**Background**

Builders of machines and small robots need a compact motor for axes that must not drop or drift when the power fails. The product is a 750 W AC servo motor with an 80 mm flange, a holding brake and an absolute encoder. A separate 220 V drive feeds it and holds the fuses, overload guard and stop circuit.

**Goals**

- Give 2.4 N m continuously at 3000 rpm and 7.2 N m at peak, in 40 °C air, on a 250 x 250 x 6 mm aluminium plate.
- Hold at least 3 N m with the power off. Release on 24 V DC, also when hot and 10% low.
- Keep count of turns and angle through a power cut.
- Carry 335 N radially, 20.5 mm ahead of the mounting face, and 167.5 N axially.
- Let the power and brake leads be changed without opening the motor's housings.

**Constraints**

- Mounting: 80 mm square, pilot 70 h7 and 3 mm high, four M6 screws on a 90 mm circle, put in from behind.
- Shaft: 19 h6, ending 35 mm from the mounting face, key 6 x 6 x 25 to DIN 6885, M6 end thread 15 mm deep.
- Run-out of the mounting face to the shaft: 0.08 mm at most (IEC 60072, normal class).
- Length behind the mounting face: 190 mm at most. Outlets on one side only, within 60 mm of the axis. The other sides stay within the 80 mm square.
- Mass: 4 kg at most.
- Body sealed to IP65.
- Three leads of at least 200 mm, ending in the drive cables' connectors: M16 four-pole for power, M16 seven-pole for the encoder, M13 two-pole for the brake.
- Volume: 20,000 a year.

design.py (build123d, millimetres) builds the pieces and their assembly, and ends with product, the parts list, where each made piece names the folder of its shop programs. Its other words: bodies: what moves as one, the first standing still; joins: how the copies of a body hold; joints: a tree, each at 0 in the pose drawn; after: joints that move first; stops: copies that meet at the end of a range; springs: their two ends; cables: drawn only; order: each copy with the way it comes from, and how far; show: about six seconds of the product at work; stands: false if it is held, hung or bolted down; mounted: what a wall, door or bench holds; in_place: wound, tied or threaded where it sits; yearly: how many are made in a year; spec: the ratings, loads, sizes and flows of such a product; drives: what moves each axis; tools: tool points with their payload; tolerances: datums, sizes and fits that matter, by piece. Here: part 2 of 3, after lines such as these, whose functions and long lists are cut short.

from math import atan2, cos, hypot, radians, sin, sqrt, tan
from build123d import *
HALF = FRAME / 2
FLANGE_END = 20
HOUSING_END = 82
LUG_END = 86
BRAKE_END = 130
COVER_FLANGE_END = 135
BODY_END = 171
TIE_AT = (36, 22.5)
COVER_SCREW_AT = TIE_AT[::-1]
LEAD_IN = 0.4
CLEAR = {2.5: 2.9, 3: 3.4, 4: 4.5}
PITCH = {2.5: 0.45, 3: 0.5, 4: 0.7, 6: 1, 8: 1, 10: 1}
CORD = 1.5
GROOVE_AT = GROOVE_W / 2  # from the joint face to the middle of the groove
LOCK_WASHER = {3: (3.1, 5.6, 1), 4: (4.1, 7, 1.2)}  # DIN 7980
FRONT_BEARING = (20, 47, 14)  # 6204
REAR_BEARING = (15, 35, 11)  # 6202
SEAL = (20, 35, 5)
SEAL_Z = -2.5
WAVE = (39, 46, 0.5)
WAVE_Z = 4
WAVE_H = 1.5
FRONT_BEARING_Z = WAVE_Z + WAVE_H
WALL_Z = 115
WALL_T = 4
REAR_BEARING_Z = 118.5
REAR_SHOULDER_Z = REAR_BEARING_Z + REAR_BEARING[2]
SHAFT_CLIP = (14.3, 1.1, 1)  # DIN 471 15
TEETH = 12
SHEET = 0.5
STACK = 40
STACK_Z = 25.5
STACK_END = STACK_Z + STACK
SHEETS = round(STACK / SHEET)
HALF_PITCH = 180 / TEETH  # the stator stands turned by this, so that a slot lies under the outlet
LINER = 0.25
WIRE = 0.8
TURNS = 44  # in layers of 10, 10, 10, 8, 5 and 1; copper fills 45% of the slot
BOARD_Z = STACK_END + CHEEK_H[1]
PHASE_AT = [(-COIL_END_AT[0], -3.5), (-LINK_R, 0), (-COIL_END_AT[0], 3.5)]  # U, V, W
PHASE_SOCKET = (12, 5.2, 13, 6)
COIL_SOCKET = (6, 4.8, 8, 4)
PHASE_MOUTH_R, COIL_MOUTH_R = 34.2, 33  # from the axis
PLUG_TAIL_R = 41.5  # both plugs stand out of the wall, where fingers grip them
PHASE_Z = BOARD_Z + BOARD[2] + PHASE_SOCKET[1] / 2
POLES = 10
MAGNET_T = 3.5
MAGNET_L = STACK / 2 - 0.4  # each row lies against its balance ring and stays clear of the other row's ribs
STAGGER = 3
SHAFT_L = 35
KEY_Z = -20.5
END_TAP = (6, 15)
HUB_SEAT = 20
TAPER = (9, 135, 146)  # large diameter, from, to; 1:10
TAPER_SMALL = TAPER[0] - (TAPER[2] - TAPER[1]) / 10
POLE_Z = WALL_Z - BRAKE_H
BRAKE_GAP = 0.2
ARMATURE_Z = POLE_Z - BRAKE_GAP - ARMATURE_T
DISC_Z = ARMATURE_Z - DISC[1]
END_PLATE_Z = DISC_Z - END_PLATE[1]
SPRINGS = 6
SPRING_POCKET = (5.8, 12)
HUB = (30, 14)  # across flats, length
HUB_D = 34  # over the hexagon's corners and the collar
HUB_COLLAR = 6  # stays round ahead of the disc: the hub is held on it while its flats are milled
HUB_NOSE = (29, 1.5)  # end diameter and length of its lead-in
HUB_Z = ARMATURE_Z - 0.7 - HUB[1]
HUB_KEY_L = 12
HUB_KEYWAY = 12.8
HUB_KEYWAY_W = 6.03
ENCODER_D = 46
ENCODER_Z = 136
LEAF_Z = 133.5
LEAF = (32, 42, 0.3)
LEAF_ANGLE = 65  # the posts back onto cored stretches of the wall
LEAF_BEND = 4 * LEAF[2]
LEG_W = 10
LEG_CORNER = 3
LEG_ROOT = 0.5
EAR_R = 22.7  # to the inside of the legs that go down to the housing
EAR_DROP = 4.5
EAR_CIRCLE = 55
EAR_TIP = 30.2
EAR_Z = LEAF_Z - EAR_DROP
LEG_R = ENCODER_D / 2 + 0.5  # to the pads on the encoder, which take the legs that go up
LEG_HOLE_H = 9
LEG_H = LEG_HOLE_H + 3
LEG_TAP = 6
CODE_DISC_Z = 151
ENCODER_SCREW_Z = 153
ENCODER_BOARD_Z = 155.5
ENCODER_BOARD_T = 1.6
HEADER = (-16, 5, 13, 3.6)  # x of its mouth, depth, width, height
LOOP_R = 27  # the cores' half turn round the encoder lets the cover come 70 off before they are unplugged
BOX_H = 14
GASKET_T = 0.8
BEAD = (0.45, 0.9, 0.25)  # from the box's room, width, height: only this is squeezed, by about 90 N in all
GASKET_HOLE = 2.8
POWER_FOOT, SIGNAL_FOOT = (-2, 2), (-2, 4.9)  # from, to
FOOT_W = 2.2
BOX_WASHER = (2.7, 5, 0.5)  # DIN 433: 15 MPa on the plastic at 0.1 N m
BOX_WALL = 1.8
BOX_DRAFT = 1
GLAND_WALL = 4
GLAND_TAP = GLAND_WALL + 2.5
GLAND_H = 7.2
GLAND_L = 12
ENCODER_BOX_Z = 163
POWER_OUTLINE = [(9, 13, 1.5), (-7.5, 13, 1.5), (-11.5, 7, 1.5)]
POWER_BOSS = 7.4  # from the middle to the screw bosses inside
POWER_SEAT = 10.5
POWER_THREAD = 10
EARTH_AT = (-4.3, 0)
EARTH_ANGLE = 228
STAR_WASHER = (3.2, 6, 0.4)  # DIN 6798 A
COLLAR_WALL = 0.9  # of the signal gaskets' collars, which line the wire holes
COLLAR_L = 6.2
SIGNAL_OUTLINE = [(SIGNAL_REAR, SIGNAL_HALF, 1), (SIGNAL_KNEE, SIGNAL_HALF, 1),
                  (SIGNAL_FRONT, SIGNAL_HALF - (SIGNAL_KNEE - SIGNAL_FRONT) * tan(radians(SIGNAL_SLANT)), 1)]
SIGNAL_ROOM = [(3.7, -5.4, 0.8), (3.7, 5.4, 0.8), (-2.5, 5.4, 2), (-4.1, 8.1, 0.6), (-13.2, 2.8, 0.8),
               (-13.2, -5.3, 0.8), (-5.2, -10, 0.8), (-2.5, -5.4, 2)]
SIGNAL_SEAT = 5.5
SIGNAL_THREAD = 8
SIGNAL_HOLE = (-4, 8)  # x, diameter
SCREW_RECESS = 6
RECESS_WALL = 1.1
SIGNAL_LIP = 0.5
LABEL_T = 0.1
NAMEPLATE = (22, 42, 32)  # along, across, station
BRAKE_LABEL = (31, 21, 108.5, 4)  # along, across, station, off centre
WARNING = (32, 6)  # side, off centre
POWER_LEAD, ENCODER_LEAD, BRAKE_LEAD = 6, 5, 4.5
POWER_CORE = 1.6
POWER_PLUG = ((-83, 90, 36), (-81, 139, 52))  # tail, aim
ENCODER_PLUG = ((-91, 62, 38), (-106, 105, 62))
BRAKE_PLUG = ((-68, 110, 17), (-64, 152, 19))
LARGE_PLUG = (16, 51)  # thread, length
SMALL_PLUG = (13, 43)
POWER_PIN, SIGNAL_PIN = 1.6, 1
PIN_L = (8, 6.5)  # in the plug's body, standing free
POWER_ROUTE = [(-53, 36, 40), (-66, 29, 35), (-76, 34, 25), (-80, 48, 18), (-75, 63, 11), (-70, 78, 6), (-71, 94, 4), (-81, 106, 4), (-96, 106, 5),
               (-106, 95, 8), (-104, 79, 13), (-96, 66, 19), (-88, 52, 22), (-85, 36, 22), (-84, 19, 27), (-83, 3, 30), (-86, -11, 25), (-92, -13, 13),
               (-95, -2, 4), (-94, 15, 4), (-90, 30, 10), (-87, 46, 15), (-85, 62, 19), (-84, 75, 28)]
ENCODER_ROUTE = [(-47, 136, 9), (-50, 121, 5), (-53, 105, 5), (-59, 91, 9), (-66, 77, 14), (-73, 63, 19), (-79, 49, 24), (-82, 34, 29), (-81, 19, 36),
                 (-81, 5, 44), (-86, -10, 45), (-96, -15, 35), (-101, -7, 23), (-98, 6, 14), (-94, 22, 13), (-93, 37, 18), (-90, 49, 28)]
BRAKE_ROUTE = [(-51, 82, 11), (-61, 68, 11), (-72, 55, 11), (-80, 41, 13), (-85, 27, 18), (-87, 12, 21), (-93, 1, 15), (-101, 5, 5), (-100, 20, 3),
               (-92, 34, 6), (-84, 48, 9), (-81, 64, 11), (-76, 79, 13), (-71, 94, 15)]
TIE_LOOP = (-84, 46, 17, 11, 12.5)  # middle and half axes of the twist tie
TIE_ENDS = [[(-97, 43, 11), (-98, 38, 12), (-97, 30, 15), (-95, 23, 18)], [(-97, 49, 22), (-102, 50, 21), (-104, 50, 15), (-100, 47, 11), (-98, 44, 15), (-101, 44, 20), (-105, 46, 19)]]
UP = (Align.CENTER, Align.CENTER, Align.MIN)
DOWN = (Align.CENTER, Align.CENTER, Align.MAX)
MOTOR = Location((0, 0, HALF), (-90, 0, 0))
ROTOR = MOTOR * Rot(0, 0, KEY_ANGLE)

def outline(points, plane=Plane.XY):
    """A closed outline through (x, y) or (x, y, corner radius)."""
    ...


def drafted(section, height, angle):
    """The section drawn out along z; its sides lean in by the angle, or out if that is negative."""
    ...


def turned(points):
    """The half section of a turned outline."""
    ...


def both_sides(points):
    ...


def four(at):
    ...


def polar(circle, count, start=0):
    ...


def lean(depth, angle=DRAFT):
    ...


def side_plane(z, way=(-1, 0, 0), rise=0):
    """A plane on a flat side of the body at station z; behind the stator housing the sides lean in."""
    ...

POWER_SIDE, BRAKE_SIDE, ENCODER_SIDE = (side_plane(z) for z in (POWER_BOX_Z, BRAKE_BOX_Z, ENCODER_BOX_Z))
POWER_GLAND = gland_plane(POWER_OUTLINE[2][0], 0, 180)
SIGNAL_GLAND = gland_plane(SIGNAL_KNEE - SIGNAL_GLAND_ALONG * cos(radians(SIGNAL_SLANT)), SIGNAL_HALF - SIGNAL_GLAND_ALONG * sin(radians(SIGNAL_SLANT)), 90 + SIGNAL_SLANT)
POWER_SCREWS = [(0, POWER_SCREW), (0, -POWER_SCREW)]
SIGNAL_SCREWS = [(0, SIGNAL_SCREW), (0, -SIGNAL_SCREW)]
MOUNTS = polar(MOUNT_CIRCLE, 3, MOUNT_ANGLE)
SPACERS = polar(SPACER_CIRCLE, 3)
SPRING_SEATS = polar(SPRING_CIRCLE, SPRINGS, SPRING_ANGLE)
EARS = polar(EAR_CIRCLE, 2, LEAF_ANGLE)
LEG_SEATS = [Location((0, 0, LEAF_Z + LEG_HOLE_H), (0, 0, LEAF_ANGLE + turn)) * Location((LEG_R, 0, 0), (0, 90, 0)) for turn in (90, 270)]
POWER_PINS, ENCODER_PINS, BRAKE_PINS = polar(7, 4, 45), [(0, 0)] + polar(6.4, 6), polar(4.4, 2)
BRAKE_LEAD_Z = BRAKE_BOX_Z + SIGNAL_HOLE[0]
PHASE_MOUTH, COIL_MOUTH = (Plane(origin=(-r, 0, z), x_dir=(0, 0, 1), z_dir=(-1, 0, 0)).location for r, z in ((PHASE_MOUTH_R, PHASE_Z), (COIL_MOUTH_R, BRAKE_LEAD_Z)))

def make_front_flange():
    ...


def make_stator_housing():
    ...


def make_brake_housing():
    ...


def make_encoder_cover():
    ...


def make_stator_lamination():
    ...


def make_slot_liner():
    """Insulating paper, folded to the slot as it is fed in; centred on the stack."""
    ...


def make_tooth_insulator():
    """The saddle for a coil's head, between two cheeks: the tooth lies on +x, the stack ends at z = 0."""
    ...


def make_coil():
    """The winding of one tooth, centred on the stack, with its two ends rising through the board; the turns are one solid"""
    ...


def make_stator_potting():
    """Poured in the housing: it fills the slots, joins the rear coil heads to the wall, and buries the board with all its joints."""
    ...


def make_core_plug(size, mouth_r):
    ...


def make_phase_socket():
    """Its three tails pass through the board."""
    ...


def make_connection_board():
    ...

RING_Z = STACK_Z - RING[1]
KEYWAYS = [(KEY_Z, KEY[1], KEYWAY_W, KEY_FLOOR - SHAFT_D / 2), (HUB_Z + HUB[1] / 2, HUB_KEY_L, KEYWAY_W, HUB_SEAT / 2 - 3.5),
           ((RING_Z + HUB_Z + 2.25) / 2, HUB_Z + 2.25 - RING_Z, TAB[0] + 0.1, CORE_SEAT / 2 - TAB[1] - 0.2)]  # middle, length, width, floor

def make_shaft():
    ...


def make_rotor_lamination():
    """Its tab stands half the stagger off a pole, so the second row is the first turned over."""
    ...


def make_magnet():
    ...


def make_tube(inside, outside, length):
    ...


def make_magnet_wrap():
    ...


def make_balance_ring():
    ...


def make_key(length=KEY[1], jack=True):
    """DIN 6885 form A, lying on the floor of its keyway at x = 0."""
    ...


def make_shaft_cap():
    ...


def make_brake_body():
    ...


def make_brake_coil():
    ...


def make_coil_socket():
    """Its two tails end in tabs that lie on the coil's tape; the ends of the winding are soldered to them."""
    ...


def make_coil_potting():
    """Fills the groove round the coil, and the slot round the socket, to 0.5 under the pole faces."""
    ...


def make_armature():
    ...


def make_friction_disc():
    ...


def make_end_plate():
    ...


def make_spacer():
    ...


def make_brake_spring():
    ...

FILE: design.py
HUB_FRONT = [(HUB_D - 2 * LEAD_IN, 0), (HUB_D, LEAD_IN)]
HUB_REAR = [(HUB_NOSE[0], HUB[1]), (HUB_D, HUB[1] - HUB_NOSE[1])]


def make_brake_hub():
    with BuildPart() as hub:
        revolve(turned([(HUB_SEAT + 1, 0), *HUB_FRONT, *HUB_REAR[::-1], (HUB_SEAT, HUB[1]), (HUB_SEAT, 0.5)]), Axis.Z)
        with BuildSketch(Plane.XY.offset(HUB_COLLAR)):
            Circle(HUB_D)
            RegularPolygon(HUB[0] / 2, 6, major_radius=False, mode=Mode.SUBTRACT)
        extrude(amount=HUB[1] - HUB_COLLAR, mode=Mode.SUBTRACT)
        Box(HUB_KEYWAY, HUB_KEYWAY_W, HUB[1], align=(Align.MIN, Align.CENTER, Align.MIN), mode=Mode.SUBTRACT)
    return hub.part


# ---------------------------------------------------------------- encoder
def make_leaf_spring():
    """A ring on z = 0; two legs on x go down to feet on the housing, two on y go up beside the encoder."""
    t, r, start = LEAF[2], LEAF_BEND, LEAF[0] / 2 + 1
    ear = [(start, 0), (EAR_R, 0, r), (EAR_R, -EAR_DROP, r + t), (EAR_TIP, -EAR_DROP), (EAR_TIP, t - EAR_DROP), (EAR_R + t, t - EAR_DROP, r), (EAR_R + t, t, r + t), (start, t)]
    leg = [(start, 0), (LEG_R + t, 0, r + t), (LEG_R + t, LEG_H), (LEG_R, LEG_H), (LEG_R, t, r), (start, t)]
    with BuildPart() as leaf:
        add(make_tube(*LEAF))
        for side in (1, -1):
            extrude(outline([(side * p[0], *p[1:]) for p in ear], Plane.XZ), amount=LEG_W / 2, both=True)
            extrude(outline([(side * p[0], *p[1:]) for p in leg], Plane.YZ), amount=LEG_W / 2, both=True)
        fillet([edge for edge in leaf.edges().filter_by(Axis.Z) if abs(edge.center().X) > EAR_TIP - 0.01] + leaf.edges().filter_by(Axis.Y).group_by(Axis.Z)[-1], LEG_CORNER)
        fillet([edge for edge in leaf.edges().filter_by(Axis.Z) if abs(hypot(edge.center().X, edge.center().Y) - LEAF[1] / 2) < 0.01], LEG_ROOT)
        with Locations(*[(x, y, -EAR_DROP) for x, y in polar(EAR_CIRCLE, 2)]):
            Cylinder(CLEAR[3] / 2, t, align=UP, mode=Mode.SUBTRACT)
        with Locations(Location((0, 0, LEG_HOLE_H), (90, 0, 0))):
            Cylinder(CLEAR[2.5] / 2, 2 * (LEG_R + t), mode=Mode.SUBTRACT)
    return leaf.part


def make_encoder_body():
    with BuildPart() as body:
        revolve(turned([(13.1, ENCODER_Z), (ENCODER_D, ENCODER_Z), (ENCODER_D, ENCODER_BOARD_Z), (ENCODER_D - 3, ENCODER_BOARD_Z),
                        (ENCODER_D - 3, CODE_DISC_Z - 6), (24, CODE_DISC_Z - 6), (24, CODE_DISC_Z - 1.05), (13.1, CODE_DISC_Z - 1.05)]), Axis.Z)
        with Locations((17.5, 0, CODE_DISC_Z - 6)):
            Box(8, 8, 5, align=UP)  # the light source
        with Locations(*LEG_SEATS):
            Box(4.8, LEG_W, 2, align=DOWN)
            Cylinder(2.5 / 2, LEG_TAP, align=DOWN, mode=Mode.SUBTRACT)
    return body.part


def make_encoder_hub():
    with BuildPart() as hub:
        revolve(turned([(TAPER[0], TAPER[1]), (13, TAPER[1]), (13, CODE_DISC_Z - 1), (22, CODE_DISC_Z - 1), (22, CODE_DISC_Z), (13, CODE_DISC_Z), (13, ENCODER_SCREW_Z + 5),
                        (7.6, ENCODER_SCREW_Z + 5), (7.6, ENCODER_SCREW_Z), (CLEAR[4], ENCODER_SCREW_Z), (CLEAR[4], TAPER[2] + 1), (TAPER_SMALL - 0.1, TAPER[2] + 1)]), Axis.Z)
    return hub.part


def make_code_disc():
    return make_tube(13, 41, 1)


def make_encoder_board():
    with BuildPart() as board:
        add(make_tube(15, ENCODER_D, ENCODER_BOARD_T))
        with Locations((0, 0, ENCODER_BOARD_T)):
            with PolarLocations(19.5, 14, 230, 260):
                Box(2, 1.2, 0.7, align=UP)
    return board.part


def make_encoder_chip():
    with BuildPart() as chip:
        Box(4, 10, 1.6, align=UP)
        with GridLocations(0, 1.27, 1, 8):
            Box(6, 0.4, 0.5, align=UP)
    return chip.part


def make_encoder_header():
    with BuildPart() as header:
        Box(*HEADER[1:], align=(Align.MIN, Align.CENTER, Align.MIN))
        with Locations((0, 0, 0.5)):
            Box(HEADER[1] - 1, HEADER[2] - 1.4, HEADER[3] - 1, align=(Align.MIN, Align.CENTER, Align.MIN), mode=Mode.SUBTRACT)
            Box(HEADER[1] - 1, 2.1, HEADER[3], align=(Align.MIN, Align.CENTER, Align.MIN), mode=Mode.SUBTRACT)
    return header.part


def make_header_plug():
    with BuildPart() as plug:
        with Locations((HEADER[1] - 1, 0, 0.5)):
            Box(HEADER[1] + 1, HEADER[2] - 1.5, HEADER[3] - 1.05, align=(Align.MAX, Align.CENTER, Align.MIN))
            Box(HEADER[1] + 1, 2, HEADER[3] - 0.5, align=(Align.MAX, Align.CENTER, Align.MIN))  # its key
    return plug.part


# ---------------------------------------------------------------- outlet boxes
def feet(screws, span, play=0):
    """A patch outboard of each of a box's two screws."""
    with BuildSketch() as patches:
        with Locations(*[(sum(span) / 2, y * (1 + FOOT_W / 2 / abs(y))) for _, y in screws]):
            RectangleRounded(span[1] - span[0] + 2 * play, FOOT_W + 2 * play, 0.3)
    return patches.sketch


def box_shell(shape, room, screws, seat, foot):
    """A drafted hood with its screw recesses, as it leaves the mould."""
    side = max(p[1] for p in shape)
    with BuildPart() as box:
        add(drafted(outline(both_sides(shape), Plane.XY.offset(GASKET_T)), BOX_H - GASKET_T, BOX_DRAFT))
        fillet(box.faces().sort_by(Axis.Z)[-1].edges(), 0.5)
        with BuildPart(mode=Mode.SUBTRACT):
            add(drafted(room, BOX_H - GASKET_T - BOX_WALL, BOX_DRAFT))
            with Locations(*[(x, y, seat - RECESS_WALL) for x, y in screws]):
                Cone(SCREW_RECESS / 2 + RECESS_WALL, SCREW_RECESS / 2 + RECESS_WALL + lean(BOX_H, BOX_DRAFT), BOX_H, align=UP, mode=Mode.SUBTRACT)
        with BuildSketch(Plane.XY.offset(seat), mode=Mode.PRIVATE) as recess:
            with Locations((0, screws[0][1] + side / 2)):
                SlotCenterToCenter(side, SCREW_RECESS, rotation=90)
        with PolarLocations(0, 2):
            add(drafted(recess.sketch, BOX_H, -BOX_DRAFT), mode=Mode.SUBTRACT)
        extrude(feet(screws, foot), amount=GASKET_T)
        with Locations(*[(x, y, seat) for x, y in screws]):
            Cone(CLEAR[2.5] / 2 + lean(seat, 0.6), CLEAR[2.5] / 2 - 0.05, seat, align=DOWN, mode=Mode.SUBTRACT)
    return box.part


def power_room():
    rear, front, half = POWER_OUTLINE[0][0] - BOX_WALL, POWER_OUTLINE[2][0] + GLAND_WALL, POWER_OUTLINE[0][1] - BOX_WALL
    side = [(rear, half, 0.8), (4.2, half, 0.8), (3.2, POWER_BOSS, 2), (-3.2, POWER_BOSS, 2), (-4.2, half, 0.8), (front + 1.5, half, 0.8), (front, POWER_BOSS, 0.8)]
    return outline(both_sides(side), Plane.XY.offset(GASKET_T))


def signal_room():
    return outline(SIGNAL_ROOM, Plane.XY.offset(GASKET_T))


def power_box_moulding():
    return box_shell(POWER_OUTLINE, power_room(), POWER_SCREWS, POWER_SEAT, POWER_FOOT)


def signal_box_moulding():
    return box_shell(SIGNAL_OUTLINE, signal_room(), SIGNAL_SCREWS, SIGNAL_SEAT, SIGNAL_FOOT)


def make_power_box():
    with BuildPart() as box:
        add(power_box_moulding())
        with Locations(POWER_GLAND):
            Cylinder(POWER_THREAD / 2, GLAND_TAP, align=DOWN, mode=Mode.SUBTRACT)
    return box.part


def make_signal_box():
    with BuildPart() as box:
        add(signal_box_moulding())
        with Locations(SIGNAL_GLAND):
            Cylinder(SIGNAL_THREAD / 2, GLAND_TAP, align=DOWN, mode=Mode.SUBTRACT)
    return box.part


SIGNAL_GASKET = [(x + SIGNAL_LIP * (1 if x > 0 else -0.5), y + SIGNAL_LIP, r) for x, y, r in SIGNAL_OUTLINE]


def gasket(shape, room, screws, foot):
    """A flat mat with a narrow bead under the box's wall."""
    start, width, height = BEAD
    with BuildPart() as seal:
        with BuildSketch():
            add(outline(both_sides(shape)))
            with Locations(*screws):
                Circle(GASKET_HOLE / 2, mode=Mode.SUBTRACT)
            add(feet(screws, foot, 0.2), mode=Mode.SUBTRACT)
        extrude(amount=GASKET_T)
        extrude(offset(room, start + width, mode=Mode.PRIVATE) - offset(room, start, mode=Mode.PRIVATE), amount=height, dir=(0, 0, 1))
    return seal.part


def make_power_gasket():
    """Open over the window and the earth point."""
    with BuildPart() as seal:
        add(gasket(POWER_OUTLINE, power_room(), POWER_SCREWS, POWER_FOOT))
        extrude(power_room(), amount=GASKET_T, dir=(0, 0, -1), mode=Mode.SUBTRACT)
    return seal.part


def make_signal_gasket():
    """Its collar keeps the wires off the edges of their hole."""
    radius = SIGNAL_HOLE[1] / 2 - 0.05
    with BuildPart() as seal:
        add(gasket(SIGNAL_GASKET, signal_room(), SIGNAL_SCREWS, SIGNAL_FOOT))
        with Locations((SIGNAL_HOLE[0], 0, GASKET_T)):
            Cylinder(radius, GASKET_T + COLLAR_L, align=DOWN)
            Cylinder(radius - COLLAR_WALL, GASKET_T + COLLAR_L, align=DOWN, mode=Mode.SUBTRACT)
    return seal.part


def make_gland(thread, cable):
    """Its shoulder lies on z = 0, its thread points to -z."""
    with BuildPart() as gland:
        revolve(turned([(cable, -GLAND_WALL), (thread, -GLAND_WALL), (thread, 0), (12, 0), (12, 1.4), (11, 1.4), (11, 2), (13.5, 2),
                        (13.5, GLAND_L - 3, 3), (9.5, GLAND_L), (cable, GLAND_L)]), Axis.Z)
        with Locations((0, 0, 2)):
            with PolarLocations(6.75, 30):
                Box(0.8, 0.6, GLAND_L - 4.5, align=UP, mode=Mode.SUBTRACT)
    return gland.part


def make_earth_lug():
    """A ring terminal whose barrel is bent up toward its core's loop."""
    with BuildPart() as lug:
        with BuildSketch():
            Circle(2.8)
            Rectangle(4.4, 2, align=(Align.MAX, Align.CENTER))
            Circle(1.6, mode=Mode.SUBTRACT)
        extrude(amount=0.6)
        with Locations(LUG_BARREL):
            Cylinder(1.3, 3.5, align=UP)
    return lug.part


LUG_BARREL = Plane(origin=(-3.6, 0, 1.25), z_dir=(-cos(radians(30)), 0, sin(radians(30))))


def make_plug(thread, length, cable, pin, pins):
    """A circular in-line plug from its cable clamp at z = 0; the turns of its coupling thread are rings"""
    shell, nut = length - 0.7 * thread, 0.28 * length
    turns = [p for k in range(int(length - shell) - 2) for p in ((thread - 1, shell + 2 + k), (thread, shell + 2.5 + k))]
    with BuildPart() as plug:
        revolve(turned([(cable, 5), (cable, 0), (thread - 5, 0), (thread - 1.5, 3.5, 3), (thread - 1.5, nut), (thread - 3, nut), (thread - 3, nut + 1), (thread, nut + 1), (thread + 0.5, nut + 6),
                        (thread + 2, shell - 3), (thread + 0.5, shell - 3), (thread + 0.5, shell - 2), (thread + 3.5, shell - 2), (thread + 3.5, shell), (thread - 1, shell),
                        *turns, (thread - 1, length), (thread - 3, length), (thread - 3, shell + 2), (0, shell + 2), (0, 5)]), Axis.Z)
        with BuildSketch(Plane.XY.offset(4.5)):
            RegularPolygon(thread / 2 - 0.6, 6, major_radius=False)
            Circle(thread / 2 + 0.3, mode=Mode.INTERSECT)
            Circle(cable / 2 + 1, mode=Mode.SUBTRACT)
        extrude(amount=nut - 4.5)
        with Locations((0, 0, nut + 1)):
            with PolarLocations(thread / 2 - 0.6, 2):
                Box(2, thread, 5, align=(Align.MIN, Align.CENTER, Align.MIN), mode=Mode.SUBTRACT)  # spanner flats
        with Locations((0, thread / 2 - 1.5, shell + 2)):
            Box(1.6, 1.6, length - shell - 3, align=UP)  # its key
        with Locations(*[(x, y, shell + 2) for x, y in pins]):
            Cylinder(pin / 2, PIN_L[0], align=DOWN, mode=Mode.SUBTRACT)
    return plug.part


def make_pin(diameter):
    with BuildPart() as pin:
        revolve(turned([(0, -PIN_L[0]), (diameter, -PIN_L[0]), (diameter, PIN_L[1], 0.4 * diameter), (0, PIN_L[1])]), Axis.Z)
    return pin.part


def plug_place(ends):
    return Plane(origin=ends[0], z_dir=Vector(ends[1]) - Vector(ends[0])).location


def pin_places(ends, size, points):
    return [plug_place(ends) * Pos(x, y, size[1] - 0.7 * size[0] + 2) for x, y in points]


# ---------------------------------------------------------------- labels
def make_label(along, across):
    with BuildPart() as label:
        with BuildSketch():
            RectangleRounded(along, across, 1.5)
        extrude(amount=LABEL_T)
    return label.part


def make_nameplate():
    return make_label(*NAMEPLATE[:2])


def make_brake_label():
    return make_label(*BRAKE_LABEL[:2])


WARNING_OUTLINE = [(x, y, 1.5) for x, y in polar(2 * WARNING[0] / sqrt(3), 3, 180)]


def make_warning_label():
    with BuildPart() as label:
        extrude(outline(WARNING_OUTLINE), amount=LABEL_T)
    return label.part


# ---------------------------------------------------------------- standard parts
def make_screw(thread, length):
    """ISO 4762."""
    head, key = {2.5: (4.5, 2), 3: (5.5, 2.5), 4: (7, 3)}[thread]
    with BuildPart() as screw:
        revolve(turned([(0, -length), (0.76 * thread, -length), (thread, 0.12 * thread - length), (thread, 0), (head, 0), (head, 0.9 * thread),
                        (head - 0.18 * thread, thread), (0, thread)]), Axis.Z)
        with BuildSketch(Plane.XY.offset(thread)):
            RegularPolygon(key / 2, 6, major_radius=False)
        extrude(amount=-0.55 * thread, mode=Mode.SUBTRACT)
    return screw.part


def make_inner_ring(bore, outside, width):
    rim = bore + 0.32 * (outside - bore)
    with BuildPart() as ring:
        revolve(turned([(bore + 1, 0), (rim, 0), (rim, width), (bore + 1, width), (bore, width - 0.5), (bore, 0.5)]), Axis.Z)
        with Locations((0, 0, width / 2)):
            Torus((bore + outside) / 4, 0.13 * (outside - bore) + 0.02, mode=Mode.SUBTRACT)
    return ring.part


def make_outer_ring(bore, outside, width):
    rim, seal = bore + 0.34 * (outside - bore), bore + 0.74 * (outside - bore)
    with BuildPart() as ring:
        revolve(turned([(rim, 0.3), (seal, 0.3), (seal, 0), (outside - 1, 0), (outside, 0.5), (outside, width - 0.5), (outside - 1, width),
                        (seal, width), (seal, width - 0.3), (rim, width - 0.3)]), Axis.Z)
        with Locations((0, 0, width / 2)):
            Torus((bore + outside) / 4, 0.13 * (outside - bore))
    return ring.part


def make_wave_washer():
    """Three waves, 3 high when free and 70 N as fitted; drawn a tenth higher than its room."""
    strip = WAVE[2]
    rise = WAVE_H + 0.1 - strip
    wave = lambda d: Edge.make_spline([Vector(x, y, rise / 2 * (1 + cos(3 * atan2(y, x))) - 0.05) for x, y in polar(d, 24)], periodic=True)
    with BuildPart() as washer:
        add(Solid.extrude(Face.make_surface_from_curves(wave(WAVE[0]), wave(WAVE[1])), (0, 0, strip)))
    return washer.part


def make_lip_seal():
    """Its open side and lip face the driven machine."""
    bore, outside, width = SEAL
    with BuildPart() as seal:
        revolve(turned([(outside + 0.1, 0), (outside + 0.1, width - 0.6), (outside - 1, width), (bore + 1.5, width), (bore + 1.5, width - 1.5), (bore - 0.3, 1.8), (bore + 1.4, 0.6),
                        (bore + 5, 0.6, 0.8), (bore + 4.4, width - 1.5, 0.5), (outside - 3.6, width - 1.5, 0.5), (outside - 3.2, 0)]), Axis.Z)
    return seal.part


def make_o_ring(bore):
    with BuildPart() as ring:
        Torus((bore + CORD) / 2, CORD / 2)
    return ring.part


def make_circlip(groove, free_edge, thickness, gap):
    """Seated at the diameter groove; it narrows toward the two eyes at its gap."""
    way = 1 if free_edge > groove else -1
    inner, outer = sorted([(groove, 0), (free_edge, -way * 0.5)])  # diameter, offset
    eyes = [(groove / 2 + way * 1.7) * Vector(cos(radians(gap)), side * sin(radians(gap))) for side in (-1, 1)]
    with BuildPart() as clip:
        with BuildSketch():
            for (diameter, offset), mode in ((outer, Mode.ADD), (inner, Mode.SUBTRACT)):
                with Locations((offset, 0)):
                    Circle(diameter / 2, mode=mode)
            with Locations(*eyes):
                Circle(1.6)
                Circle(0.7, mode=Mode.SUBTRACT)
            Rectangle(groove, 2 * eyes[1].Y - 2.4, align=(Align.MIN, Align.CENTER), mode=Mode.SUBTRACT)
        extrude(amount=thickness)
    return clip.part


# ---------------------------------------------------------------- assembly
def on_axis(z, frame=MOTOR):
    return frame * Pos(0, 0, z)


def at_points(points, z, flip=False):
    return [MOTOR * Location((x, y, z), (180 * flip, 0, 0)) for x, y in points]


def on_side(side, points, rise):
    return [MOTOR * side.location * Pos(x, y, rise) for x, y in points]


STATOR = MOTOR * Rot(0, 0, HALF_PITCH)
TOOTH_PLACES = [STATOR * Rot(0, 0, k * 360 / TEETH) for k in range(TEETH)]
ROW_PLACES = [ROTOR * Pos(0, 0, STACK_Z), ROTOR * Location((0, 0, STACK_END), (180, 0, 0))]
SIGNAL_SIDES = (BRAKE_SIDE, ENCODER_SIDE)
BOARD_TOP = ENCODER_BOARD_Z + ENCODER_BOARD_T
END_PLATE_SEATS, MOUNT_SEATS, EAR_SEATS = at_points(SPACERS, END_PLATE_Z, True), at_points(MOUNTS, WALL_Z + WALL_T), at_points(EARS, EAR_Z + LEAF[2])
POWER_SEATS, SIGNAL_SEATS = on_side(POWER_SIDE, POWER_SCREWS, POWER_SEAT), [seat for side in SIGNAL_SIDES for seat in on_side(side, SIGNAL_SCREWS, SIGNAL_SEAT)]
OVER_WASHER, OVER_BOX_WASHER = Pos(0, 0, LOCK_WASHER[3][2]), Pos(0, 0, BOX_WASHER[2])
ENCODER_FRAME = MOTOR * Rot(0, 0, 180)  # its header looks away from the outlet, so that the cores make a service loop
EARTH_PLACE = MOTOR * POWER_SIDE.location * Pos(*EARTH_AT) * Rot(0, 0, EARTH_ANGLE)

if __name__ == "__main__":
    stator_sheet, rotor_sheet, insulator, coil, magnet = make_stator_lamination(), make_rotor_lamination(), make_tooth_insulator(), make_coil(), make_magnet()
    balance_ring, spacer, spring, chip = make_balance_ring(), make_spacer(), make_brake_spring(), make_encoder_chip()
    signal_box, signal_gasket, large_o_ring = make_signal_box(), make_signal_gasket(), make_o_ring(72)

    lock_washer, small_washer, power_pin, signal_pin = make_tube(*LOCK_WASHER[4]), make_tube(*LOCK_WASHER[3]), make_pin(POWER_PIN), make_pin(SIGNAL_PIN)
    m25x5, m25x10, m25x14, m3x10, m3x12, m3x16, m4x75 = (make_screw(*size) for size in ((2.5, 5), (2.5, 10), (2.5, 14), (3, 10), (3, 12), (3, 16), (4, 75)))
    m3x6, box_washer, liner = make_screw(3, 6), make_tube(*BOX_WASHER), make_slot_liner()
    assembly = Compound(children=[
        MOTOR * make_front_flange(),  # Front flange-1
        MOTOR * make_stator_housing(),  # Stator housing-1
        MOTOR * make_brake_housing(),  # Brake housing-1
        MOTOR * make_encoder_cover(),  # Encoder cover-1
        *[on_axis(z) * large_o_ring for z in (FLANGE_END + GROOVE_AT, HOUSING_END - GROOVE_AT)],  # Housing O-ring
        on_axis(BRAKE_END + GROOVE_AT) * make_o_ring(66),  # Cover O-ring-1
        *[place * lock_washer for place in at_points(four(TIE_AT), LUG_END) + [on_axis(ENCODER_SCREW_Z, ROTOR)]],  # Lock washer
        *[place * m4x75 for place in at_points(four(TIE_AT), LUG_END + LOCK_WASHER[4][2])],  # Tie screw
        *[place * m3x12 for place in at_points(four(COVER_SCREW_AT), COVER_FLANGE_END)],  # Cover screw
        on_axis(SEAL_Z) * make_lip_seal(),  # Lip seal-1
        on_axis(WAVE_Z) * make_wave_washer(),  # Wave washer-1
        on_axis(FRONT_BEARING_Z) * make_outer_ring(*FRONT_BEARING),  # Front bearing outer-1
        on_axis(FRONT_BEARING_Z) * make_inner_ring(*FRONT_BEARING),  # Front bearing inner-1
        on_axis(REAR_BEARING_Z) * make_outer_ring(*REAR_BEARING),  # Rear bearing outer-1
        on_axis(REAR_BEARING_Z) * make_inner_ring(*REAR_BEARING),  # Rear bearing inner-1
        on_axis(REAR_SHOULDER_Z, ROTOR) * make_circlip(SHAFT_CLIP[0], 17.8, SHAFT_CLIP[2], 16),  # Shaft circlip-1
        *[on_axis(STACK_Z + k * SHEET, STATOR) * stator_sheet for k in range(SHEETS)],  # Stator lamination
        *[place * Location((0, 0, STACK_Z + STACK / 2), (0, 0, HALF_PITCH)) * liner for place in TOOTH_PLACES],  # Slot liner
        *[place * end * insulator for end in (Location((0, 0, STACK_Z), (180, 0, 0)), Pos(0, 0, STACK_END)) for place in TOOTH_PLACES],  # Tooth insulator
        *[place * Pos(0, 0, STACK_Z + STACK / 2) * coil for place in TOOTH_PLACES],  # Coil
        MOTOR * make_stator_potting(),  # Stator potting-1
        on_axis(BOARD_Z) * make_connection_board(),  # Connection board-1
        MOTOR * PHASE_MOUTH * make_phase_socket(),  # Phase socket-1
        MOTOR * PHASE_MOUTH * make_core_plug(PHASE_SOCKET, PHASE_MOUTH_R),  # Phase plug-1
        ROTOR * make_shaft(),  # Shaft-1
        *[on_axis(z, ROTOR) * balance_ring for z in (RING_Z, STACK_END)],  # Balance ring
        *[row * Pos(0, 0, k * SHEET) * rotor_sheet for row, ks in zip(ROW_PLACES, (range(SHEETS // 2), range(SHEETS // 2)[::-1])) for k in ks],  # Rotor lamination
        *[row * Rot(0, 0, STAGGER / 2 + k * 360 / POLES) * magnet for row in ROW_PLACES for k in range(POLES)],  # Magnet
        on_axis(STACK_Z, ROTOR) * make_magnet_wrap(),  # Magnet wrap-1
        ROTOR * Pos(KEYWAYS[0][3], 0, KEY_Z) * make_key(),  # Shaft key-1
        ROTOR * make_shaft_cap(),  # Shaft cap-1
        ROTOR * Pos(KEYWAYS[1][3], 0, KEYWAYS[1][0]) * make_key(HUB_KEY_L, False),  # Hub key-1
        on_axis(HUB_Z, ROTOR) * make_brake_hub(),  # Brake hub-1
        on_axis(DISC_Z, ROTOR) * make_friction_disc(),  # Friction disc-1
        MOTOR * make_brake_body(),  # Brake body-1
        on_axis(POLE_Z + 2) * make_brake_coil(),  # Brake coil-1
        MOTOR * make_coil_potting(),  # Coil potting-1
        MOTOR * COIL_MOUTH * make_coil_socket(),  # Coil socket-1
        MOTOR * COIL_MOUTH * make_core_plug(COIL_SOCKET, COIL_MOUTH_R),  # Coil plug-1
        *[place * spring for place in at_points(SPRING_SEATS, POLE_Z - BRAKE_GAP)],  # Brake spring
        on_axis(ARMATURE_Z) * make_armature(),  # Armature-1
        *[place * spacer for place in at_points(SPACERS, DISC_Z)],  # Spacer
        on_axis(END_PLATE_Z) * make_end_plate(),  # End plate-1
        *[place * small_washer for place in END_PLATE_SEATS + MOUNT_SEATS + EAR_SEATS],  # Small lock washer
        *[place * OVER_WASHER * m3x16 for place in END_PLATE_SEATS],  # End plate screw
        *[place * OVER_WASHER * m3x10 for place in MOUNT_SEATS],  # Brake screw
        ENCODER_FRAME * make_encoder_body(),  # Encoder body-1
        ROTOR * make_encoder_hub(),  # Encoder hub-1
        on_axis(CODE_DISC_Z, ROTOR) * make_code_disc(),  # Code disc-1
        on_axis(ENCODER_BOARD_Z, ENCODER_FRAME) * make_encoder_board(),  # Encoder board-1
        *[on_axis(BOARD_TOP, ENCODER_FRAME) * Rot(0, 0, angle) * Pos(13, 0) * chip for angle in (-80, 0, 80)],  # Encoder chip
        ENCODER_FRAME * Pos(HEADER[0], 0, BOARD_TOP) * make_encoder_header(),  # Encoder header-1
        ENCODER_FRAME * Pos(HEADER[0], 0, BOARD_TOP) * make_header_plug(),  # Header plug-1
        on_axis(ENCODER_SCREW_Z + LOCK_WASHER[4][2], ROTOR) * make_screw(4, 16),  # Encoder screw-1
        on_axis(LEAF_Z) * Rot(0, 0, LEAF_ANGLE) * make_leaf_spring(),  # Leaf spring-1
        *[MOTOR * seat * Pos(0, 0, LEAF[2]) * m25x5 for seat in LEG_SEATS],  # Leaf screw
        *[place * OVER_WASHER * m3x6 for place in EAR_SEATS],  # Ear screw
        MOTOR * POWER_SIDE.location * make_power_gasket(),  # Power gasket-1
        MOTOR * POWER_SIDE.location * make_power_box(),  # Power box-1
        *[place * box_washer for place in POWER_SEATS + SIGNAL_SEATS],  # Box washer
        *[place * OVER_BOX_WASHER * m25x14 for place in POWER_SEATS],  # Power box screw
        *[MOTOR * side.location * signal_gasket for side in SIGNAL_SIDES],  # Signal gasket
        *[MOTOR * side.location * signal_box for side in SIGNAL_SIDES],  # Signal box
        *[place * OVER_BOX_WASHER * m25x10 for place in SIGNAL_SEATS],  # Signal box screw
        MOTOR * POWER_SIDE.location * POWER_GLAND.location * make_gland(POWER_THREAD, POWER_LEAD),  # Power gland-1
        MOTOR * BRAKE_SIDE.location * SIGNAL_GLAND.location * make_gland(SIGNAL_THREAD, BRAKE_LEAD),  # Brake gland-1
        MOTOR * ENCODER_SIDE.location * SIGNAL_GLAND.location * make_gland(SIGNAL_THREAD, ENCODER_LEAD),  # Encoder gland-1
        EARTH_PLACE * make_tube(*STAR_WASHER),  # Toothed washer-1
        EARTH_PLACE * Pos(0, 0, STAR_WASHER[2]) * make_earth_lug(),  # Earth lug-1
        EARTH_PLACE * Pos(0, 0, STAR_WASHER[2] + 0.6) * make_screw(3, 5),  # Earth screw-1
        plug_place(POWER_PLUG) * make_plug(*LARGE_PLUG, POWER_LEAD, POWER_PIN, POWER_PINS),  # Power plug-1
        plug_place(ENCODER_PLUG) * make_plug(*LARGE_PLUG, ENCODER_LEAD, SIGNAL_PIN, ENCODER_PINS),  # Encoder plug-1
        plug_place(BRAKE_PLUG) * make_plug(*SMALL_PLUG, BRAKE_LEAD, SIGNAL_PIN, BRAKE_PINS),  # Brake plug-1
        *[place * power_pin for place in pin_places(POWER_PLUG, LARGE_PLUG, POWER_PINS)],  # Power pin
        *[place * signal_pin for place in pin_places(ENCODER_PLUG, LARGE_PLUG, ENCODER_PINS)],  # Encoder pin
        *[place * signal_pin for place in pin_places(BRAKE_PLUG, SMALL_PLUG, BRAKE_PINS)],  # Brake pin
        MOTOR * side_plane(NAMEPLATE[2]).location * make_nameplate(),  # Nameplate-1
        MOTOR * side_plane(BRAKE_LABEL[2], (0, -1, 0)).location * Pos(0, -BRAKE_LABEL[3]) * make_brake_label(),  # Brake label-1
        MOTOR * Pos(WARNING[1], 0, BODY_END) * make_warning_label(),  # Warning label-1
    ])


# ---------------------------------------------------------------- product
def named(piece, count, first=1):
    return [f"{piece}-{k}" for k in range(first, first + count)]


def spot(place, *point):
    return [round(v, 2) for v in (place * Pos(*point)).position]


def way(place, *direction):
    return [round(v, 4) for v in (place * Pos(*direction)).position - place.position]


def put(copies, direction, travel):
    return {"put": [copies] if isinstance(copies, str) else copies, "from": direction, "travel": travel}


def female(thread, start, end):
    return {"male": False, "d": thread, "pitch": PITCH[thread], "from": list(start), "to": list(end)}


def gland(thread, cable):
    return {"bought": f"cable gland M{thread}x1 for {cable} mm cable with sealing ring, IP68", "material": "PA6", "finish": "black plastic", "grams": 2,
            "threads": [{"male": True, "d": thread, "pitch": PITCH[thread], "from": [0, 0, 0], "to": [0, 0, -GLAND_WALL]}]}


def made(folder, material, finish, **more):
    return {"folder": folder, "material": material, "finish": finish, **more}


def bought(name, material, finish, grams, **more):
    return {"bought": name, "material": material, "finish": finish, "grams": grams, **more}


def fit(diameter, z, band):
    """The band of a round face about the piece's z axis."""
    return {"at": [0, -diameter / 2, z], "size": list(band)}


def chain(copies, join):
    return [[a, b, join] for a, b in zip(copies, copies[1:])]


REAR, FRONT, OUTLETS = [0, 1, 0], [0, -1, 0], [-1, 0, 0]
BLACK = "#1d1d20 paint"
ENCODER = "optical absolute encoder 46 mm, 24 bit multi-turn, RS-485, 5 V 0.5 W, to 105 C, taper 9 mm"
POWER_CONNECTOR, ENCODER_CONNECTOR, BRAKE_CONNECTOR = (f"circular cable plug {kind}, IP67" for kind in ("M16 4-pin 15 A 500 V", "M16 7-pin 5 A", "M13 2-pin 5 A"))
PHASE_CONNECTOR, COIL_CONNECTOR = "keyed power connector 3-pole, 3.5 mm pitch, 15 A 500 V, 125 C", "keyed connector 2-pole, 2 mm pitch, 2 A, 125 C"
STATOR_SHEETS, ROTOR_SHEETS = named("Stator lamination", SHEETS), named("Rotor lamination", SHEETS)
LINERS, INSULATORS, COILS, MAGNETS = named("Slot liner", TEETH), named("Tooth insulator", 2 * TEETH), named("Coil", TEETH), named("Magnet", 2 * POLES)
ENCODER_PARTS = ["Encoder body-1", "Encoder hub-1", "Code disc-1", "Encoder board-1", "Encoder header-1", *named("Encoder chip", 3)]
KEY_WAY = way(ROTOR, 1, 0, 0)
POWER_BOX, BRAKE_BOX, ENCODER_BOX = (MOTOR * side.location for side in (POWER_SIDE, BRAKE_SIDE, ENCODER_SIDE))


def cable(diameter, finish, points):
    """points: (place, heading); a heading of None follows the neighbours."""
    headings = [heading or list((Vector(points[k + 1][0]) - Vector(points[k - 1][0])).normalized()) for k, (_, heading) in enumerate(points)]
    return {"d": diameter, "finish": finish, "through": [["frame", list(at), heading] for (at, _), heading in zip(points, headings)]}


def via(place, point, heading):
    return spot(place, *point), way(place, *Vector(heading).normalized())


def lead(diameter, seat, route, plug):
    """The jacket, from the inner end of its gland into the clamp of its plug."""
    along = (0, 0, 1)
    return cable(diameter, "black rubber", [via(seat, (0, 0, -GLAND_WALL), along), via(seat, (0, 0, GLAND_L), along), *[(at, None) for at in route],
                                            via(plug_place(plug), (0, 0, 0), along), via(plug_place(plug), (0, 0, 5), along)])


def core(diameter, colour, seat, start, *points):
    """One wire from the end of the jacket onward."""
    return cable(diameter, f"{colour} plastic", [via(seat, (*start, -GLAND_WALL), (0, 0, -1)), *points])


def service_loop(k):
    """Encoder core k, counted from the middle one, on its way round to the header."""
    z = ENCODER_BOX_Z + SIGNAL_HOLE[0] + 0.4 * (-1) ** k
    round_way = [via(MOTOR * Rot(0, 0, angle), (LOOP_R + 0.7 * k, 0, z), (0, -1, 0)) for angle in (145, 110, 75, 40)]
    return round_way + [via(MOTOR, (LOOP_R - 1 + 0.7 * k, 6.5 - 0.8 * k, z), (0, -1, 0))]


POWER_EXIT, BRAKE_EXIT, ENCODER_EXIT = POWER_BOX * POWER_GLAND.location, BRAKE_BOX * SIGNAL_GLAND.location, ENCODER_BOX * SIGNAL_GLAND.location
INWARD = (0, 0, -1)
# the earth core loops over the phases at a radius of 5; at twice their length it is the last to come taut. Place and heading in the power box
EARTH_LOOP = [((-1.9, -2.2, 9.5), (0.8, -0.45, 0.35)), ((5.6, 0.9, 11), (0.35, 0.9, -0.15)), ((3.3, 6.5, 6.1), (-0.7, 0, -0.7))]
CABLES = [
    lead(POWER_LEAD, POWER_EXIT, POWER_ROUTE, POWER_PLUG), lead(BRAKE_LEAD, BRAKE_EXIT, BRAKE_ROUTE, BRAKE_PLUG), lead(ENCODER_LEAD, ENCODER_EXIT, ENCODER_ROUTE, ENCODER_PLUG),
    *[core(POWER_CORE, colour, POWER_EXIT, start, via(POWER_BOX, (-2.4, 0.65 * y, GLAND_H - start[1]), (1, 0.065 * y, 0)), via(MOTOR, (-PLUG_TAIL_R, y, PHASE_Z), (1, 0, 0)))
      for colour, start, (_, y) in zip(("red", "white", "blue"), ((-1.6, 0.2), (0, 0.8), (1.6, 0.2)), PHASE_AT)],
    core(POWER_CORE, "#a8c030", POWER_EXIT, (0, -1.2), *[via(POWER_BOX, *place) for place in EARTH_LOOP], via(EARTH_PLACE * Pos(0, 0, STAR_WASHER[2]) * LUG_BARREL.location, (0, 0, 3.5), INWARD)),
    *[core(1.3, colour, BRAKE_EXIT, (0.7 * k, 0), via(MOTOR, (-PLUG_TAIL_R, k, BRAKE_LEAD_Z), (1, 0, 0))) for k, colour in ((-1, "red"), (1, "black"))],
    *[core(0.9, colour, ENCODER_EXIT, start, via(ENCODER_BOX, (SIGNAL_HOLE[0] + 0.4 * (-1) ** k, 0.6 * k, -1), INWARD),
           via(ENCODER_BOX, (SIGNAL_HOLE[0] + 0.4 * (-1) ** k, 0.6 * k, -COLLAR_L), INWARD), *service_loop(k),
           via(ENCODER_FRAME, (HEADER[0] - 2, 1.5 * k, BOARD_TOP + HEADER[3] / 2), (1, 0, 0)))
      for k, colour, start in zip(range(-3, 4), ("red", "black", "blue", "yellow", "orange", "brown", "grey"), [*polar(2.4, 6, 240)[:2], polar(2.4, 6, 240)[5], (0, 0), *polar(2.4, 6, 240)[2:5]])],
    cable(1.4, "black plastic", [(TIE_ENDS[0][-1], [-0.3, 0.9, -0.3]), *[(at, None) for at in TIE_ENDS[0][-2::-1]],
                                 *[((TIE_LOOP[0] + TIE_LOOP[3] * cos(turn), TIE_LOOP[1] + 0.25 * turn - 1.5, TIE_LOOP[2] + TIE_LOOP[4] * sin(turn)), [-sin(turn), 0.02, cos(turn)])
                                   for turn in (radians(240 + 60 * k) for k in range(11))],
                                 *[(at, None) for at in TIE_ENDS[1][:-1]], (TIE_ENDS[1][-1], [-0.8, 0.4, -0.4])]),
]

product = {
    "name": "AC servo motor, 80 mm flange, 750 W, with brake",
    "yearly": 20000,
    "pieces": {
        "Front flange": made("front_flange", "aluminium A380", BLACK),
        "Stator housing": made("stator_housing", "aluminium 6063-T6", BLACK),
        "Brake housing": made("brake_housing", "aluminium A380", BLACK),
        "Encoder cover": made("encoder_cover", "aluminium A380", BLACK),
        "Shaft": made("shaft", "steel C45", "steel", threads=[female(END_TAP[0], (0, 0, -SHAFT_L), (0, 0, END_TAP[1] - SHAFT_L))]),
        "Shaft cap": made("shaft_cap", "LDPE", "#d9d8cf plastic", flexible=True),  # it stays on until the motor is coupled
        "Stator lamination": made("stator_lamination", "electrical steel M400-50A", "steel"),
        "Rotor lamination": made("rotor_lamination", "electrical steel M400-50A", "steel"),
        "Tooth insulator": made("tooth_insulator", "PBT-GF30 V0", "#e8e2d0 plastic"),
        "Connection board": made("connection_board", "FR4", "green"),
        "Balance ring": made("balance_ring", "stainless steel 304", "stainless steel"),
        "Brake body": made("brake_body", "mild steel S235", "zinc steel"),
        "Armature": made("armature", "mild steel S235", "zinc steel"),
        "End plate": made("end_plate", "mild steel S235", "zinc steel"),
        "Spacer": made("spacer", "cold-heading steel C10C", "zinc steel"),
        "Brake spring": made("brake_spring", "spring steel", "steel"),
        "Friction disc": made("friction_disc", "bakelite", "#5a4632 plastic"),
        "Brake hub": made("brake_hub", "steel C45", "blackened steel"),
        "Leaf spring": made("leaf_spring", "stainless spring steel 301", "stainless steel"),
        "Power box": made("power_box", "PA6-GF30 V0", "#26262a plastic"),
        "Signal box": made("signal_box", "PA6-GF30 V0", "#26262a plastic"),
        "Power gasket": made("power_gasket", "rubber NBR", "black rubber"),
        "Signal gasket": made("signal_gasket", "rubber NBR", "black rubber"),
        "Nameplate": made("nameplate", "PET", "#dcdcda plastic"),
        "Brake label": made("brake_label", "PET", "#dcdcda plastic"),
        "Warning label": made("warning_label", "PET", "#d8c860 plastic"),
        "Coil": bought(f"enamelled copper wire {WIRE} mm class H, {TURNS} turns", "copper", "copper", 21),
        "Slot liner": bought(f"aramid slot insulation paper {LINER} mm, class H", "aramid paper", "#e6dcc0 plastic", 0.4),
        "Stator potting": bought("heat-conducting epoxy potting resin, class H", "epoxy resin", "#3c3a36 plastic", 55),
        "Magnet": bought(f"NdFeB arc magnet N42SH, {MAGNET_L:g} x 11 x {MAGNET_T}, nickel plated", "steel", "nickel", 4.6),
        "Magnet wrap": bought("glass-fibre banding yarn with epoxy", "glass fibre", "#cfc9b4 plastic", 2),
        "Brake coil": bought("self-bonding enamelled copper wire 0.25 mm, 880 turns, taped: brake coil 24 V 14.5 W", "copper", "copper", 51),
        "Coil potting": bought("epoxy potting resin", "epoxy resin", "black plastic", 5),
        "Phase socket": bought(f"{PHASE_CONNECTOR}: board socket", "PA6", "#ece6cf plastic", 1.2),
        "Phase plug": bought(f"{PHASE_CONNECTOR}: latching crimp plug", "PA6", "white plastic", 1),
        "Coil socket": bought(f"{COIL_CONNECTOR}: header", "PA6", "#ece6cf plastic", 0.3),
        "Coil plug": bought(f"{COIL_CONNECTOR}: latching crimp plug", "PA6", "white plastic", 0.2),
        "Front bearing inner": {"bought": "BEARING 6204"},
        "Front bearing outer": {"bought": "BEARING 6204"},
        "Rear bearing inner": {"bought": "BEARING 6202"},
        "Rear bearing outer": {"bought": "BEARING 6202"},
        "Wave washer": bought("bearing preload wave washer 39 x 46 x 0.5, 3 high", "spring steel", "blackened steel", 1.8, flexible=True),
        "Shaft circlip": bought("circlip DIN 471 15 x 1", "spring steel", "blackened steel", 0.7, flexible=True),
        "Lip seal": bought("radial shaft seal SC 20 x 35 x 5", "rubber NBR", "black rubber", 5),
        "Housing O-ring": {"bought": "ORING 72x1.5"},
        "Cover O-ring": {"bought": "ORING 66x1.5"},
        "Shaft key": bought("parallel key DIN 6885 A 6 x 6 x 25 with jacking hole", "steel C45", "steel", 6.4),
        "Hub key": bought("parallel key DIN 6885 A 6 x 6 x 12", "steel C45", "steel", 3),
        "Encoder body": bought(ENCODER, "aluminium", "aluminium", 48, threads=[female(2.5, spot(seat, 0, 0, 0), spot(seat, 0, 0, -LEG_TAP)) for seat in LEG_SEATS]),
        "Encoder hub": bought(ENCODER, "stainless steel", "stainless steel", 18),
        "Code disc": bought(ENCODER, "glass", "clear", 3),
        "Encoder board": bought(ENCODER, "FR4", "#1c7a3a plastic", 5),
        "Encoder chip": bought(ENCODER, "epoxy", "black plastic", 0.2),
        "Encoder header": bought(ENCODER, "PA6", "#ece6cf plastic", 0.3),
        "Header plug": bought("keyed crimp plug, 7-pin, 1.5 mm pitch", "PA6", "white plastic", 0.3),
        "Power gland": gland(POWER_THREAD, POWER_LEAD),
        "Brake gland": gland(SIGNAL_THREAD, BRAKE_LEAD),
        "Encoder gland": gland(SIGNAL_THREAD, ENCODER_LEAD),
        "Power plug": bought(POWER_CONNECTOR, "PA6", "black plastic", 14),
        "Power pin": bought(POWER_CONNECTOR, "brass", "brass", 0.25),
        "Encoder plug": bought(ENCODER_CONNECTOR, "PA6", "black plastic", 14),
        "Encoder pin": bought(ENCODER_CONNECTOR, "brass", "brass", 0.1),
        "Brake plug": bought(BRAKE_CONNECTOR, "PA6", "black plastic", 8),
        "Brake pin": bought(BRAKE_CONNECTOR, "brass", "brass", 0.1),
        "Earth lug": bought("ring terminal M3 for 0.75 mm2, tinned", "copper", "tin", 0.25),
        "Toothed washer": bought("serrated lock washer DIN 6798 A 3.2", "spring steel", "zinc steel", 0.05),
        "Lock washer": bought("spring lock washer DIN 7980 4", "spring steel", "zinc steel", 0.2),
        "Small lock washer": bought("spring lock washer DIN 7980 3", "spring steel", "zinc steel", 0.1),
        "Box washer": bought("plain washer DIN 433 2.7", "steel", "zinc steel", 0.05),
        **{name: {"bought": f"ISO4762 {size}", "finish": "zinc steel"} for name, size in (
            ("Tie screw", "M4x75"), ("Cover screw", "M3x12"), ("End plate screw", "M3x16"), ("Brake screw", "M3x10"), ("Encoder screw", "M4x16"), ("Leaf screw", "M2.5x5"),
            ("Ear screw", "M3x6"), ("Power box screw", "M2.5x14"), ("Signal box screw", "M2.5x10"), ("Earth screw", "M3x5"))},
    },
    "bodies": {
        "frame": ["Front flange-1"],
        # the friction disc turns with the hub but floats along it, and so leaves the end plate when the brake opens
        "rotor": ["Shaft-1", "Shaft key-1", "Shaft cap-1", *named("Balance ring", 2), *ROTOR_SHEETS, *MAGNETS, "Magnet wrap-1", "Front bearing inner-1", "Rear bearing inner-1",
                  "Shaft circlip-1", "Hub key-1", "Brake hub-1", "Friction disc-1", "Encoder hub-1", "Code disc-1", "Lock washer-5", "Encoder screw-1"],
        "armature": ["Armature-1"],
    },
    "joins": [
        *chain(STATOR_SHEETS, "glue"), *[[sheet, "Stator housing-1", "press"] for sheet in STATOR_SHEETS[:-4]],  # shrunk in; the last sheets lie over the relief
        *[[copy, "Stator potting-1", "glue"] for copy in (*COILS, *LINERS, *INSULATORS, *STATOR_SHEETS, "Connection board-1", "Phase socket-1", "Stator housing-1")],
        *[[COILS[k % TEETH], insulator, "linked"] for k, insulator in enumerate(INSULATORS)],
        *[[copy, "Connection board-1", "solder"] for copy in (*COILS, "Phase socket-1")],
        *chain(ROTOR_SHEETS, "glue"), *[[sheet, "Shaft-1", "glue"] for sheet in ROTOR_SHEETS],
        *[[magnet, f"Balance ring-{1 + k // POLES}", "glue"] for k, magnet in enumerate(MAGNETS)],
        *[["Magnet wrap-1", magnet, "glue"] for magnet in MAGNETS],
        *[[copy, "Shaft-1", "press"] for copy in (*named("Balance ring", 2), "Front bearing inner-1", "Rear bearing inner-1", "Brake hub-1", "Shaft key-1", "Hub key-1", "Shaft cap-1")],
        ["Shaft circlip-1", "Shaft-1", "snap"], ["Lip seal-1", "Front flange-1", "press"],
        ["Coil potting-1", "Brake body-1", "glue"], ["Coil potting-1", "Brake coil-1", "glue"], ["Coil potting-1", "Coil socket-1", "glue"], ["Coil socket-1", "Brake coil-1", "solder"],
        ["Header plug-1", "Encoder header-1", "press"], ["Phase plug-1", "Phase socket-1", "press"], ["Coil plug-1", "Coil socket-1", "press"],  # locks that fingers undo
        ["Nameplate-1", "Stator housing-1", "glue"], ["Brake label-1", "Brake housing-1", "glue"], ["Warning label-1", "Encoder cover-1", "glue"],
    ],
    "joints": [
        {"name": "shaft", "type": "hinge", "on": "frame", "moves": "rotor", "at": [0, 0, HALF], "axis": REAR, "after": {"brake": BRAKE_GAP}},
        # the springs close the brake; its coil draws the armature onto the poles
        {"name": "brake", "type": "slide", "on": "frame", "moves": "armature", "at": [0, ARMATURE_Z, HALF], "axis": REAR, "range": [0, BRAKE_GAP]},
    ],
    "stops": [{"joint": "brake", "at": 0, "between": ["Armature-1", "Friction disc-1"]}, {"joint": "brake", "at": BRAKE_GAP, "between": ["Armature-1", "Brake body-1"]}],
    "springs": [{"copy": f"Brake spring-{k + 1}", "from": ["frame", spot(MOTOR, x, y, POLE_Z + SPRING_POCKET[1])], "to": ["armature", spot(MOTOR, x, y, POLE_Z - BRAKE_GAP)]}
                for k, (x, y) in enumerate(SPRING_SEATS)],
    # 176 turns a phase in star, 0.65 ohm cold; 35 V per 1000 rpm cold. With magnets at 105 C, less saturation, stagger, end leakage and drag,
    # the shaft gives 2.45 N m at 4.8 A (9.5 A/mm2) and 7.27 N m at 15 A. At 750 W and 3000 rpm the losses are 58 W in the copper, 20 in the iron,
    # 11 in the brake and 8 in seal and bearings: on a 250 x 250 x 6 plate at 40 C the frame reaches about 100 C and the winding 120 C
    "drives": [{"joint": "shaft", "by": ["Coil-1", "Magnet-1"], "rated": 2.4, "peak": 7.2, "speed": 18000, "brake": True}],
    "tools": [{"on": "Shaft-1", "at": [0, KEY_Z, HALF], "payload_kg": 34}],
    # Rails, all from the separate drive, which also holds the fuses, the winding's overload guard and the stop circuit (it brakes, cuts U, V, W and the 24 V, and the springs close the brake):
    #   220 V three-phase, 4.8 A, 15 A peak: power plug, power lead (4 x 0.75 mm2), phase plug and socket, connection board, twelve coils in star; earth core to the lug on the stator housing
    #   24 V DC, 0.6 A from the drive's brake relay: brake plug, brake lead (2 x 0.3 mm2), coil plug and socket, brake coil
    #   5 V DC, 0.1 A, RS-485 pair, 3.6 V battery pair and shield: encoder plug, encoder lead (7 x 0.14 mm2), header plug, encoder
    "cables": CABLES,
    # Each lead comes threaded through its gland, box and gasket. Power and brake plug in from outside once the housings are shut, the encoder's before its cover closes;
    # the glands are tightened last. The steps leave the leads out
    "order": [
        {"group": "rotor", "steps": [
            {"put": ["Shaft-1"]}, put("Balance ring-1", REAR, 125), *[put(sheet, REAR, 125) for sheet in ROTOR_SHEETS], put("Balance ring-2", REAR, 85),
            *[put(magnet, way(ROW_PLACES[k // POLES] * Rot(0, 0, STAGGER / 2 + k * 360 / POLES), 1, 0, 0), 15) for k, magnet in enumerate(MAGNETS)],
            {"put": ["Magnet wrap-1"], "in_place": "wound"}, put("Hub key-1", KEY_WAY, 20), put("Brake hub-1", REAR, 72),
            put(["Front bearing inner-1", "Front bearing outer-1"], FRONT, 58)]},
        {"group": "board", "steps": [{"put": ["Connection board-1"]}, put("Phase socket-1", REAR, 5)]},
        {"group": "stator", "steps": [
            {"put": [STATOR_SHEETS[0]]}, *[put(sheet, REAR, 5) for sheet in STATOR_SHEETS[1:]], put(LINERS, REAR, 45), put(INSULATORS[:TEETH], FRONT, 10), put(INSULATORS[TEETH:], REAR, 10),
            {"put": COILS, "in_place": "wound"}, put("@board", REAR, 10)]},
        {"group": "housed stator", "steps": [{"put": ["Stator housing-1"]}, put("@stator", FRONT, 62), {"put": ["Stator potting-1"], "in_place": "poured"}]},
        {"group": "wound coil", "steps": [{"put": ["Brake coil-1"]}, put("Coil socket-1", OUTLETS, 5)]},
        # the brake is screwed shut on a hexagon mandrel, which centres and clocks its disc
        {"group": "brake", "steps": [
            {"put": ["Brake body-1"]}, put("@wound coil", FRONT, 20), {"put": ["Coil potting-1"], "in_place": "poured"},
            put(named("Brake spring", SPRINGS), FRONT, 20), put(named("Spacer", 3), FRONT, 10), put("Armature-1", FRONT, 15), put("Friction disc-1", FRONT, 10), put("End plate-1", FRONT, 10),
            put(named("Small lock washer", 3), FRONT, 5), put(named("End plate screw", 3), FRONT, 20)]},
        {"group": "rear end", "steps": [{"put": ["Brake housing-1"]}, put("Housing O-ring-2", FRONT, 7), put("Cover O-ring-1", REAR, 7)]},
        {"group": "encoder", "steps": [{"put": ENCODER_PARTS}, put("Leaf spring-1", FRONT, 15), *[put(f"Leaf screw-{k + 1}", way(MOTOR * seat, 0, 0, 1), 8) for k, seat in enumerate(LEG_SEATS)]]},
        # the shaft's drive end stands on the nest's anvil and the front bearing hangs free, so that no press force passes its balls; a ring of the nest centres the stator housing.
        # The brake slides onto its hub in the open, with no force; only then is the rear bearing pressed on, by its inner ring, and the brake housing slips over both
        {"group": "cartridge", "steps": [
            {"put": ["@rotor"]}, put("@housed stator", REAR, 130), put("@brake", REAR, 70), put(["Rear bearing inner-1", "Rear bearing outer-1"], REAR, 30), put("Shaft circlip-1", REAR, 20),
            put("@rear end", REAR, 72), put(named("Small lock washer", 3, 4), REAR, 20), put(named("Brake screw", 3), REAR, 30)]},
        {"put": ["Front flange-1"]}, put("Housing O-ring-1", REAR, 7), put("Wave washer-1", REAR, 25), put("@cartridge", REAR, 62),
        put(named("Lock washer", 4), REAR, 55), put(named("Tie screw", 4), REAR, 125),
        put("@encoder", REAR, 16), put("Lock washer-5", REAR, 10), put("Encoder screw-1", REAR, 25),
        put(named("Small lock washer", 2, 7), REAR, 30), put(named("Ear screw", 2), REAR, 35), put("Header plug-1", way(ENCODER_FRAME, -1, 0, 0), 12),
        put("Encoder cover-1", REAR, 35), put(named("Cover screw", 4), REAR, 50),
        put("Toothed washer-1", OUTLETS, 5), put("Earth lug-1", OUTLETS, 5), put("Earth screw-1", OUTLETS, 8),
        put("Phase plug-1", OUTLETS, 15), put("Coil plug-1", OUTLETS, 15),
        put("Power gasket-1", OUTLETS, 8), put("Power box-1", OUTLETS, 8), put(named("Box washer", 2), OUTLETS, 8), put(named("Power box screw", 2), OUTLETS, 20),
        put(named("Signal gasket", 2), way(BRAKE_BOX, 0, 0, 1), 10), put(named("Signal box", 2), OUTLETS, 5),
        put(named("Box washer", 4, 3), way(BRAKE_BOX, 0, 0, 1), 12), put(named("Signal box screw", 4), way(BRAKE_BOX, 0, 0, 1), 20),
        *[put(f"{name} gland-1", way(box * seat.location, 0, 0, 1), 6) for name, box, seat in (
            ("Power", POWER_BOX, POWER_GLAND), ("Brake", BRAKE_BOX, SIGNAL_GLAND), ("Encoder", ENCODER_BOX, SIGNAL_GLAND))],
        *[put([f"{name} plug-1", *named(f"{name} pin", pins)], [0, 0, 1], 10) for name, pins in (("Brake", 2), ("Power", 4), ("Encoder", 7))],
        put("Lip seal-1", FRONT, 40), put("Shaft key-1", KEY_WAY, 10), put("Shaft cap-1", FRONT, 35),
        put("Nameplate-1", OUTLETS, 3), put("Brake label-1", [0, 0, 1], 3), put("Warning label-1", REAR, 3),
    ],
    "show": [{"move": {"brake": BRAKE_GAP}, "seconds": 0.4}, {"move": {"shaft": 90}, "seconds": 0.8}, {"move": {"shaft": 810}, "seconds": 2, "steady": True},
             {"move": {"shaft": 0}, "seconds": 2.4}, {"move": {"brake": 0}, "seconds": 0.4}],
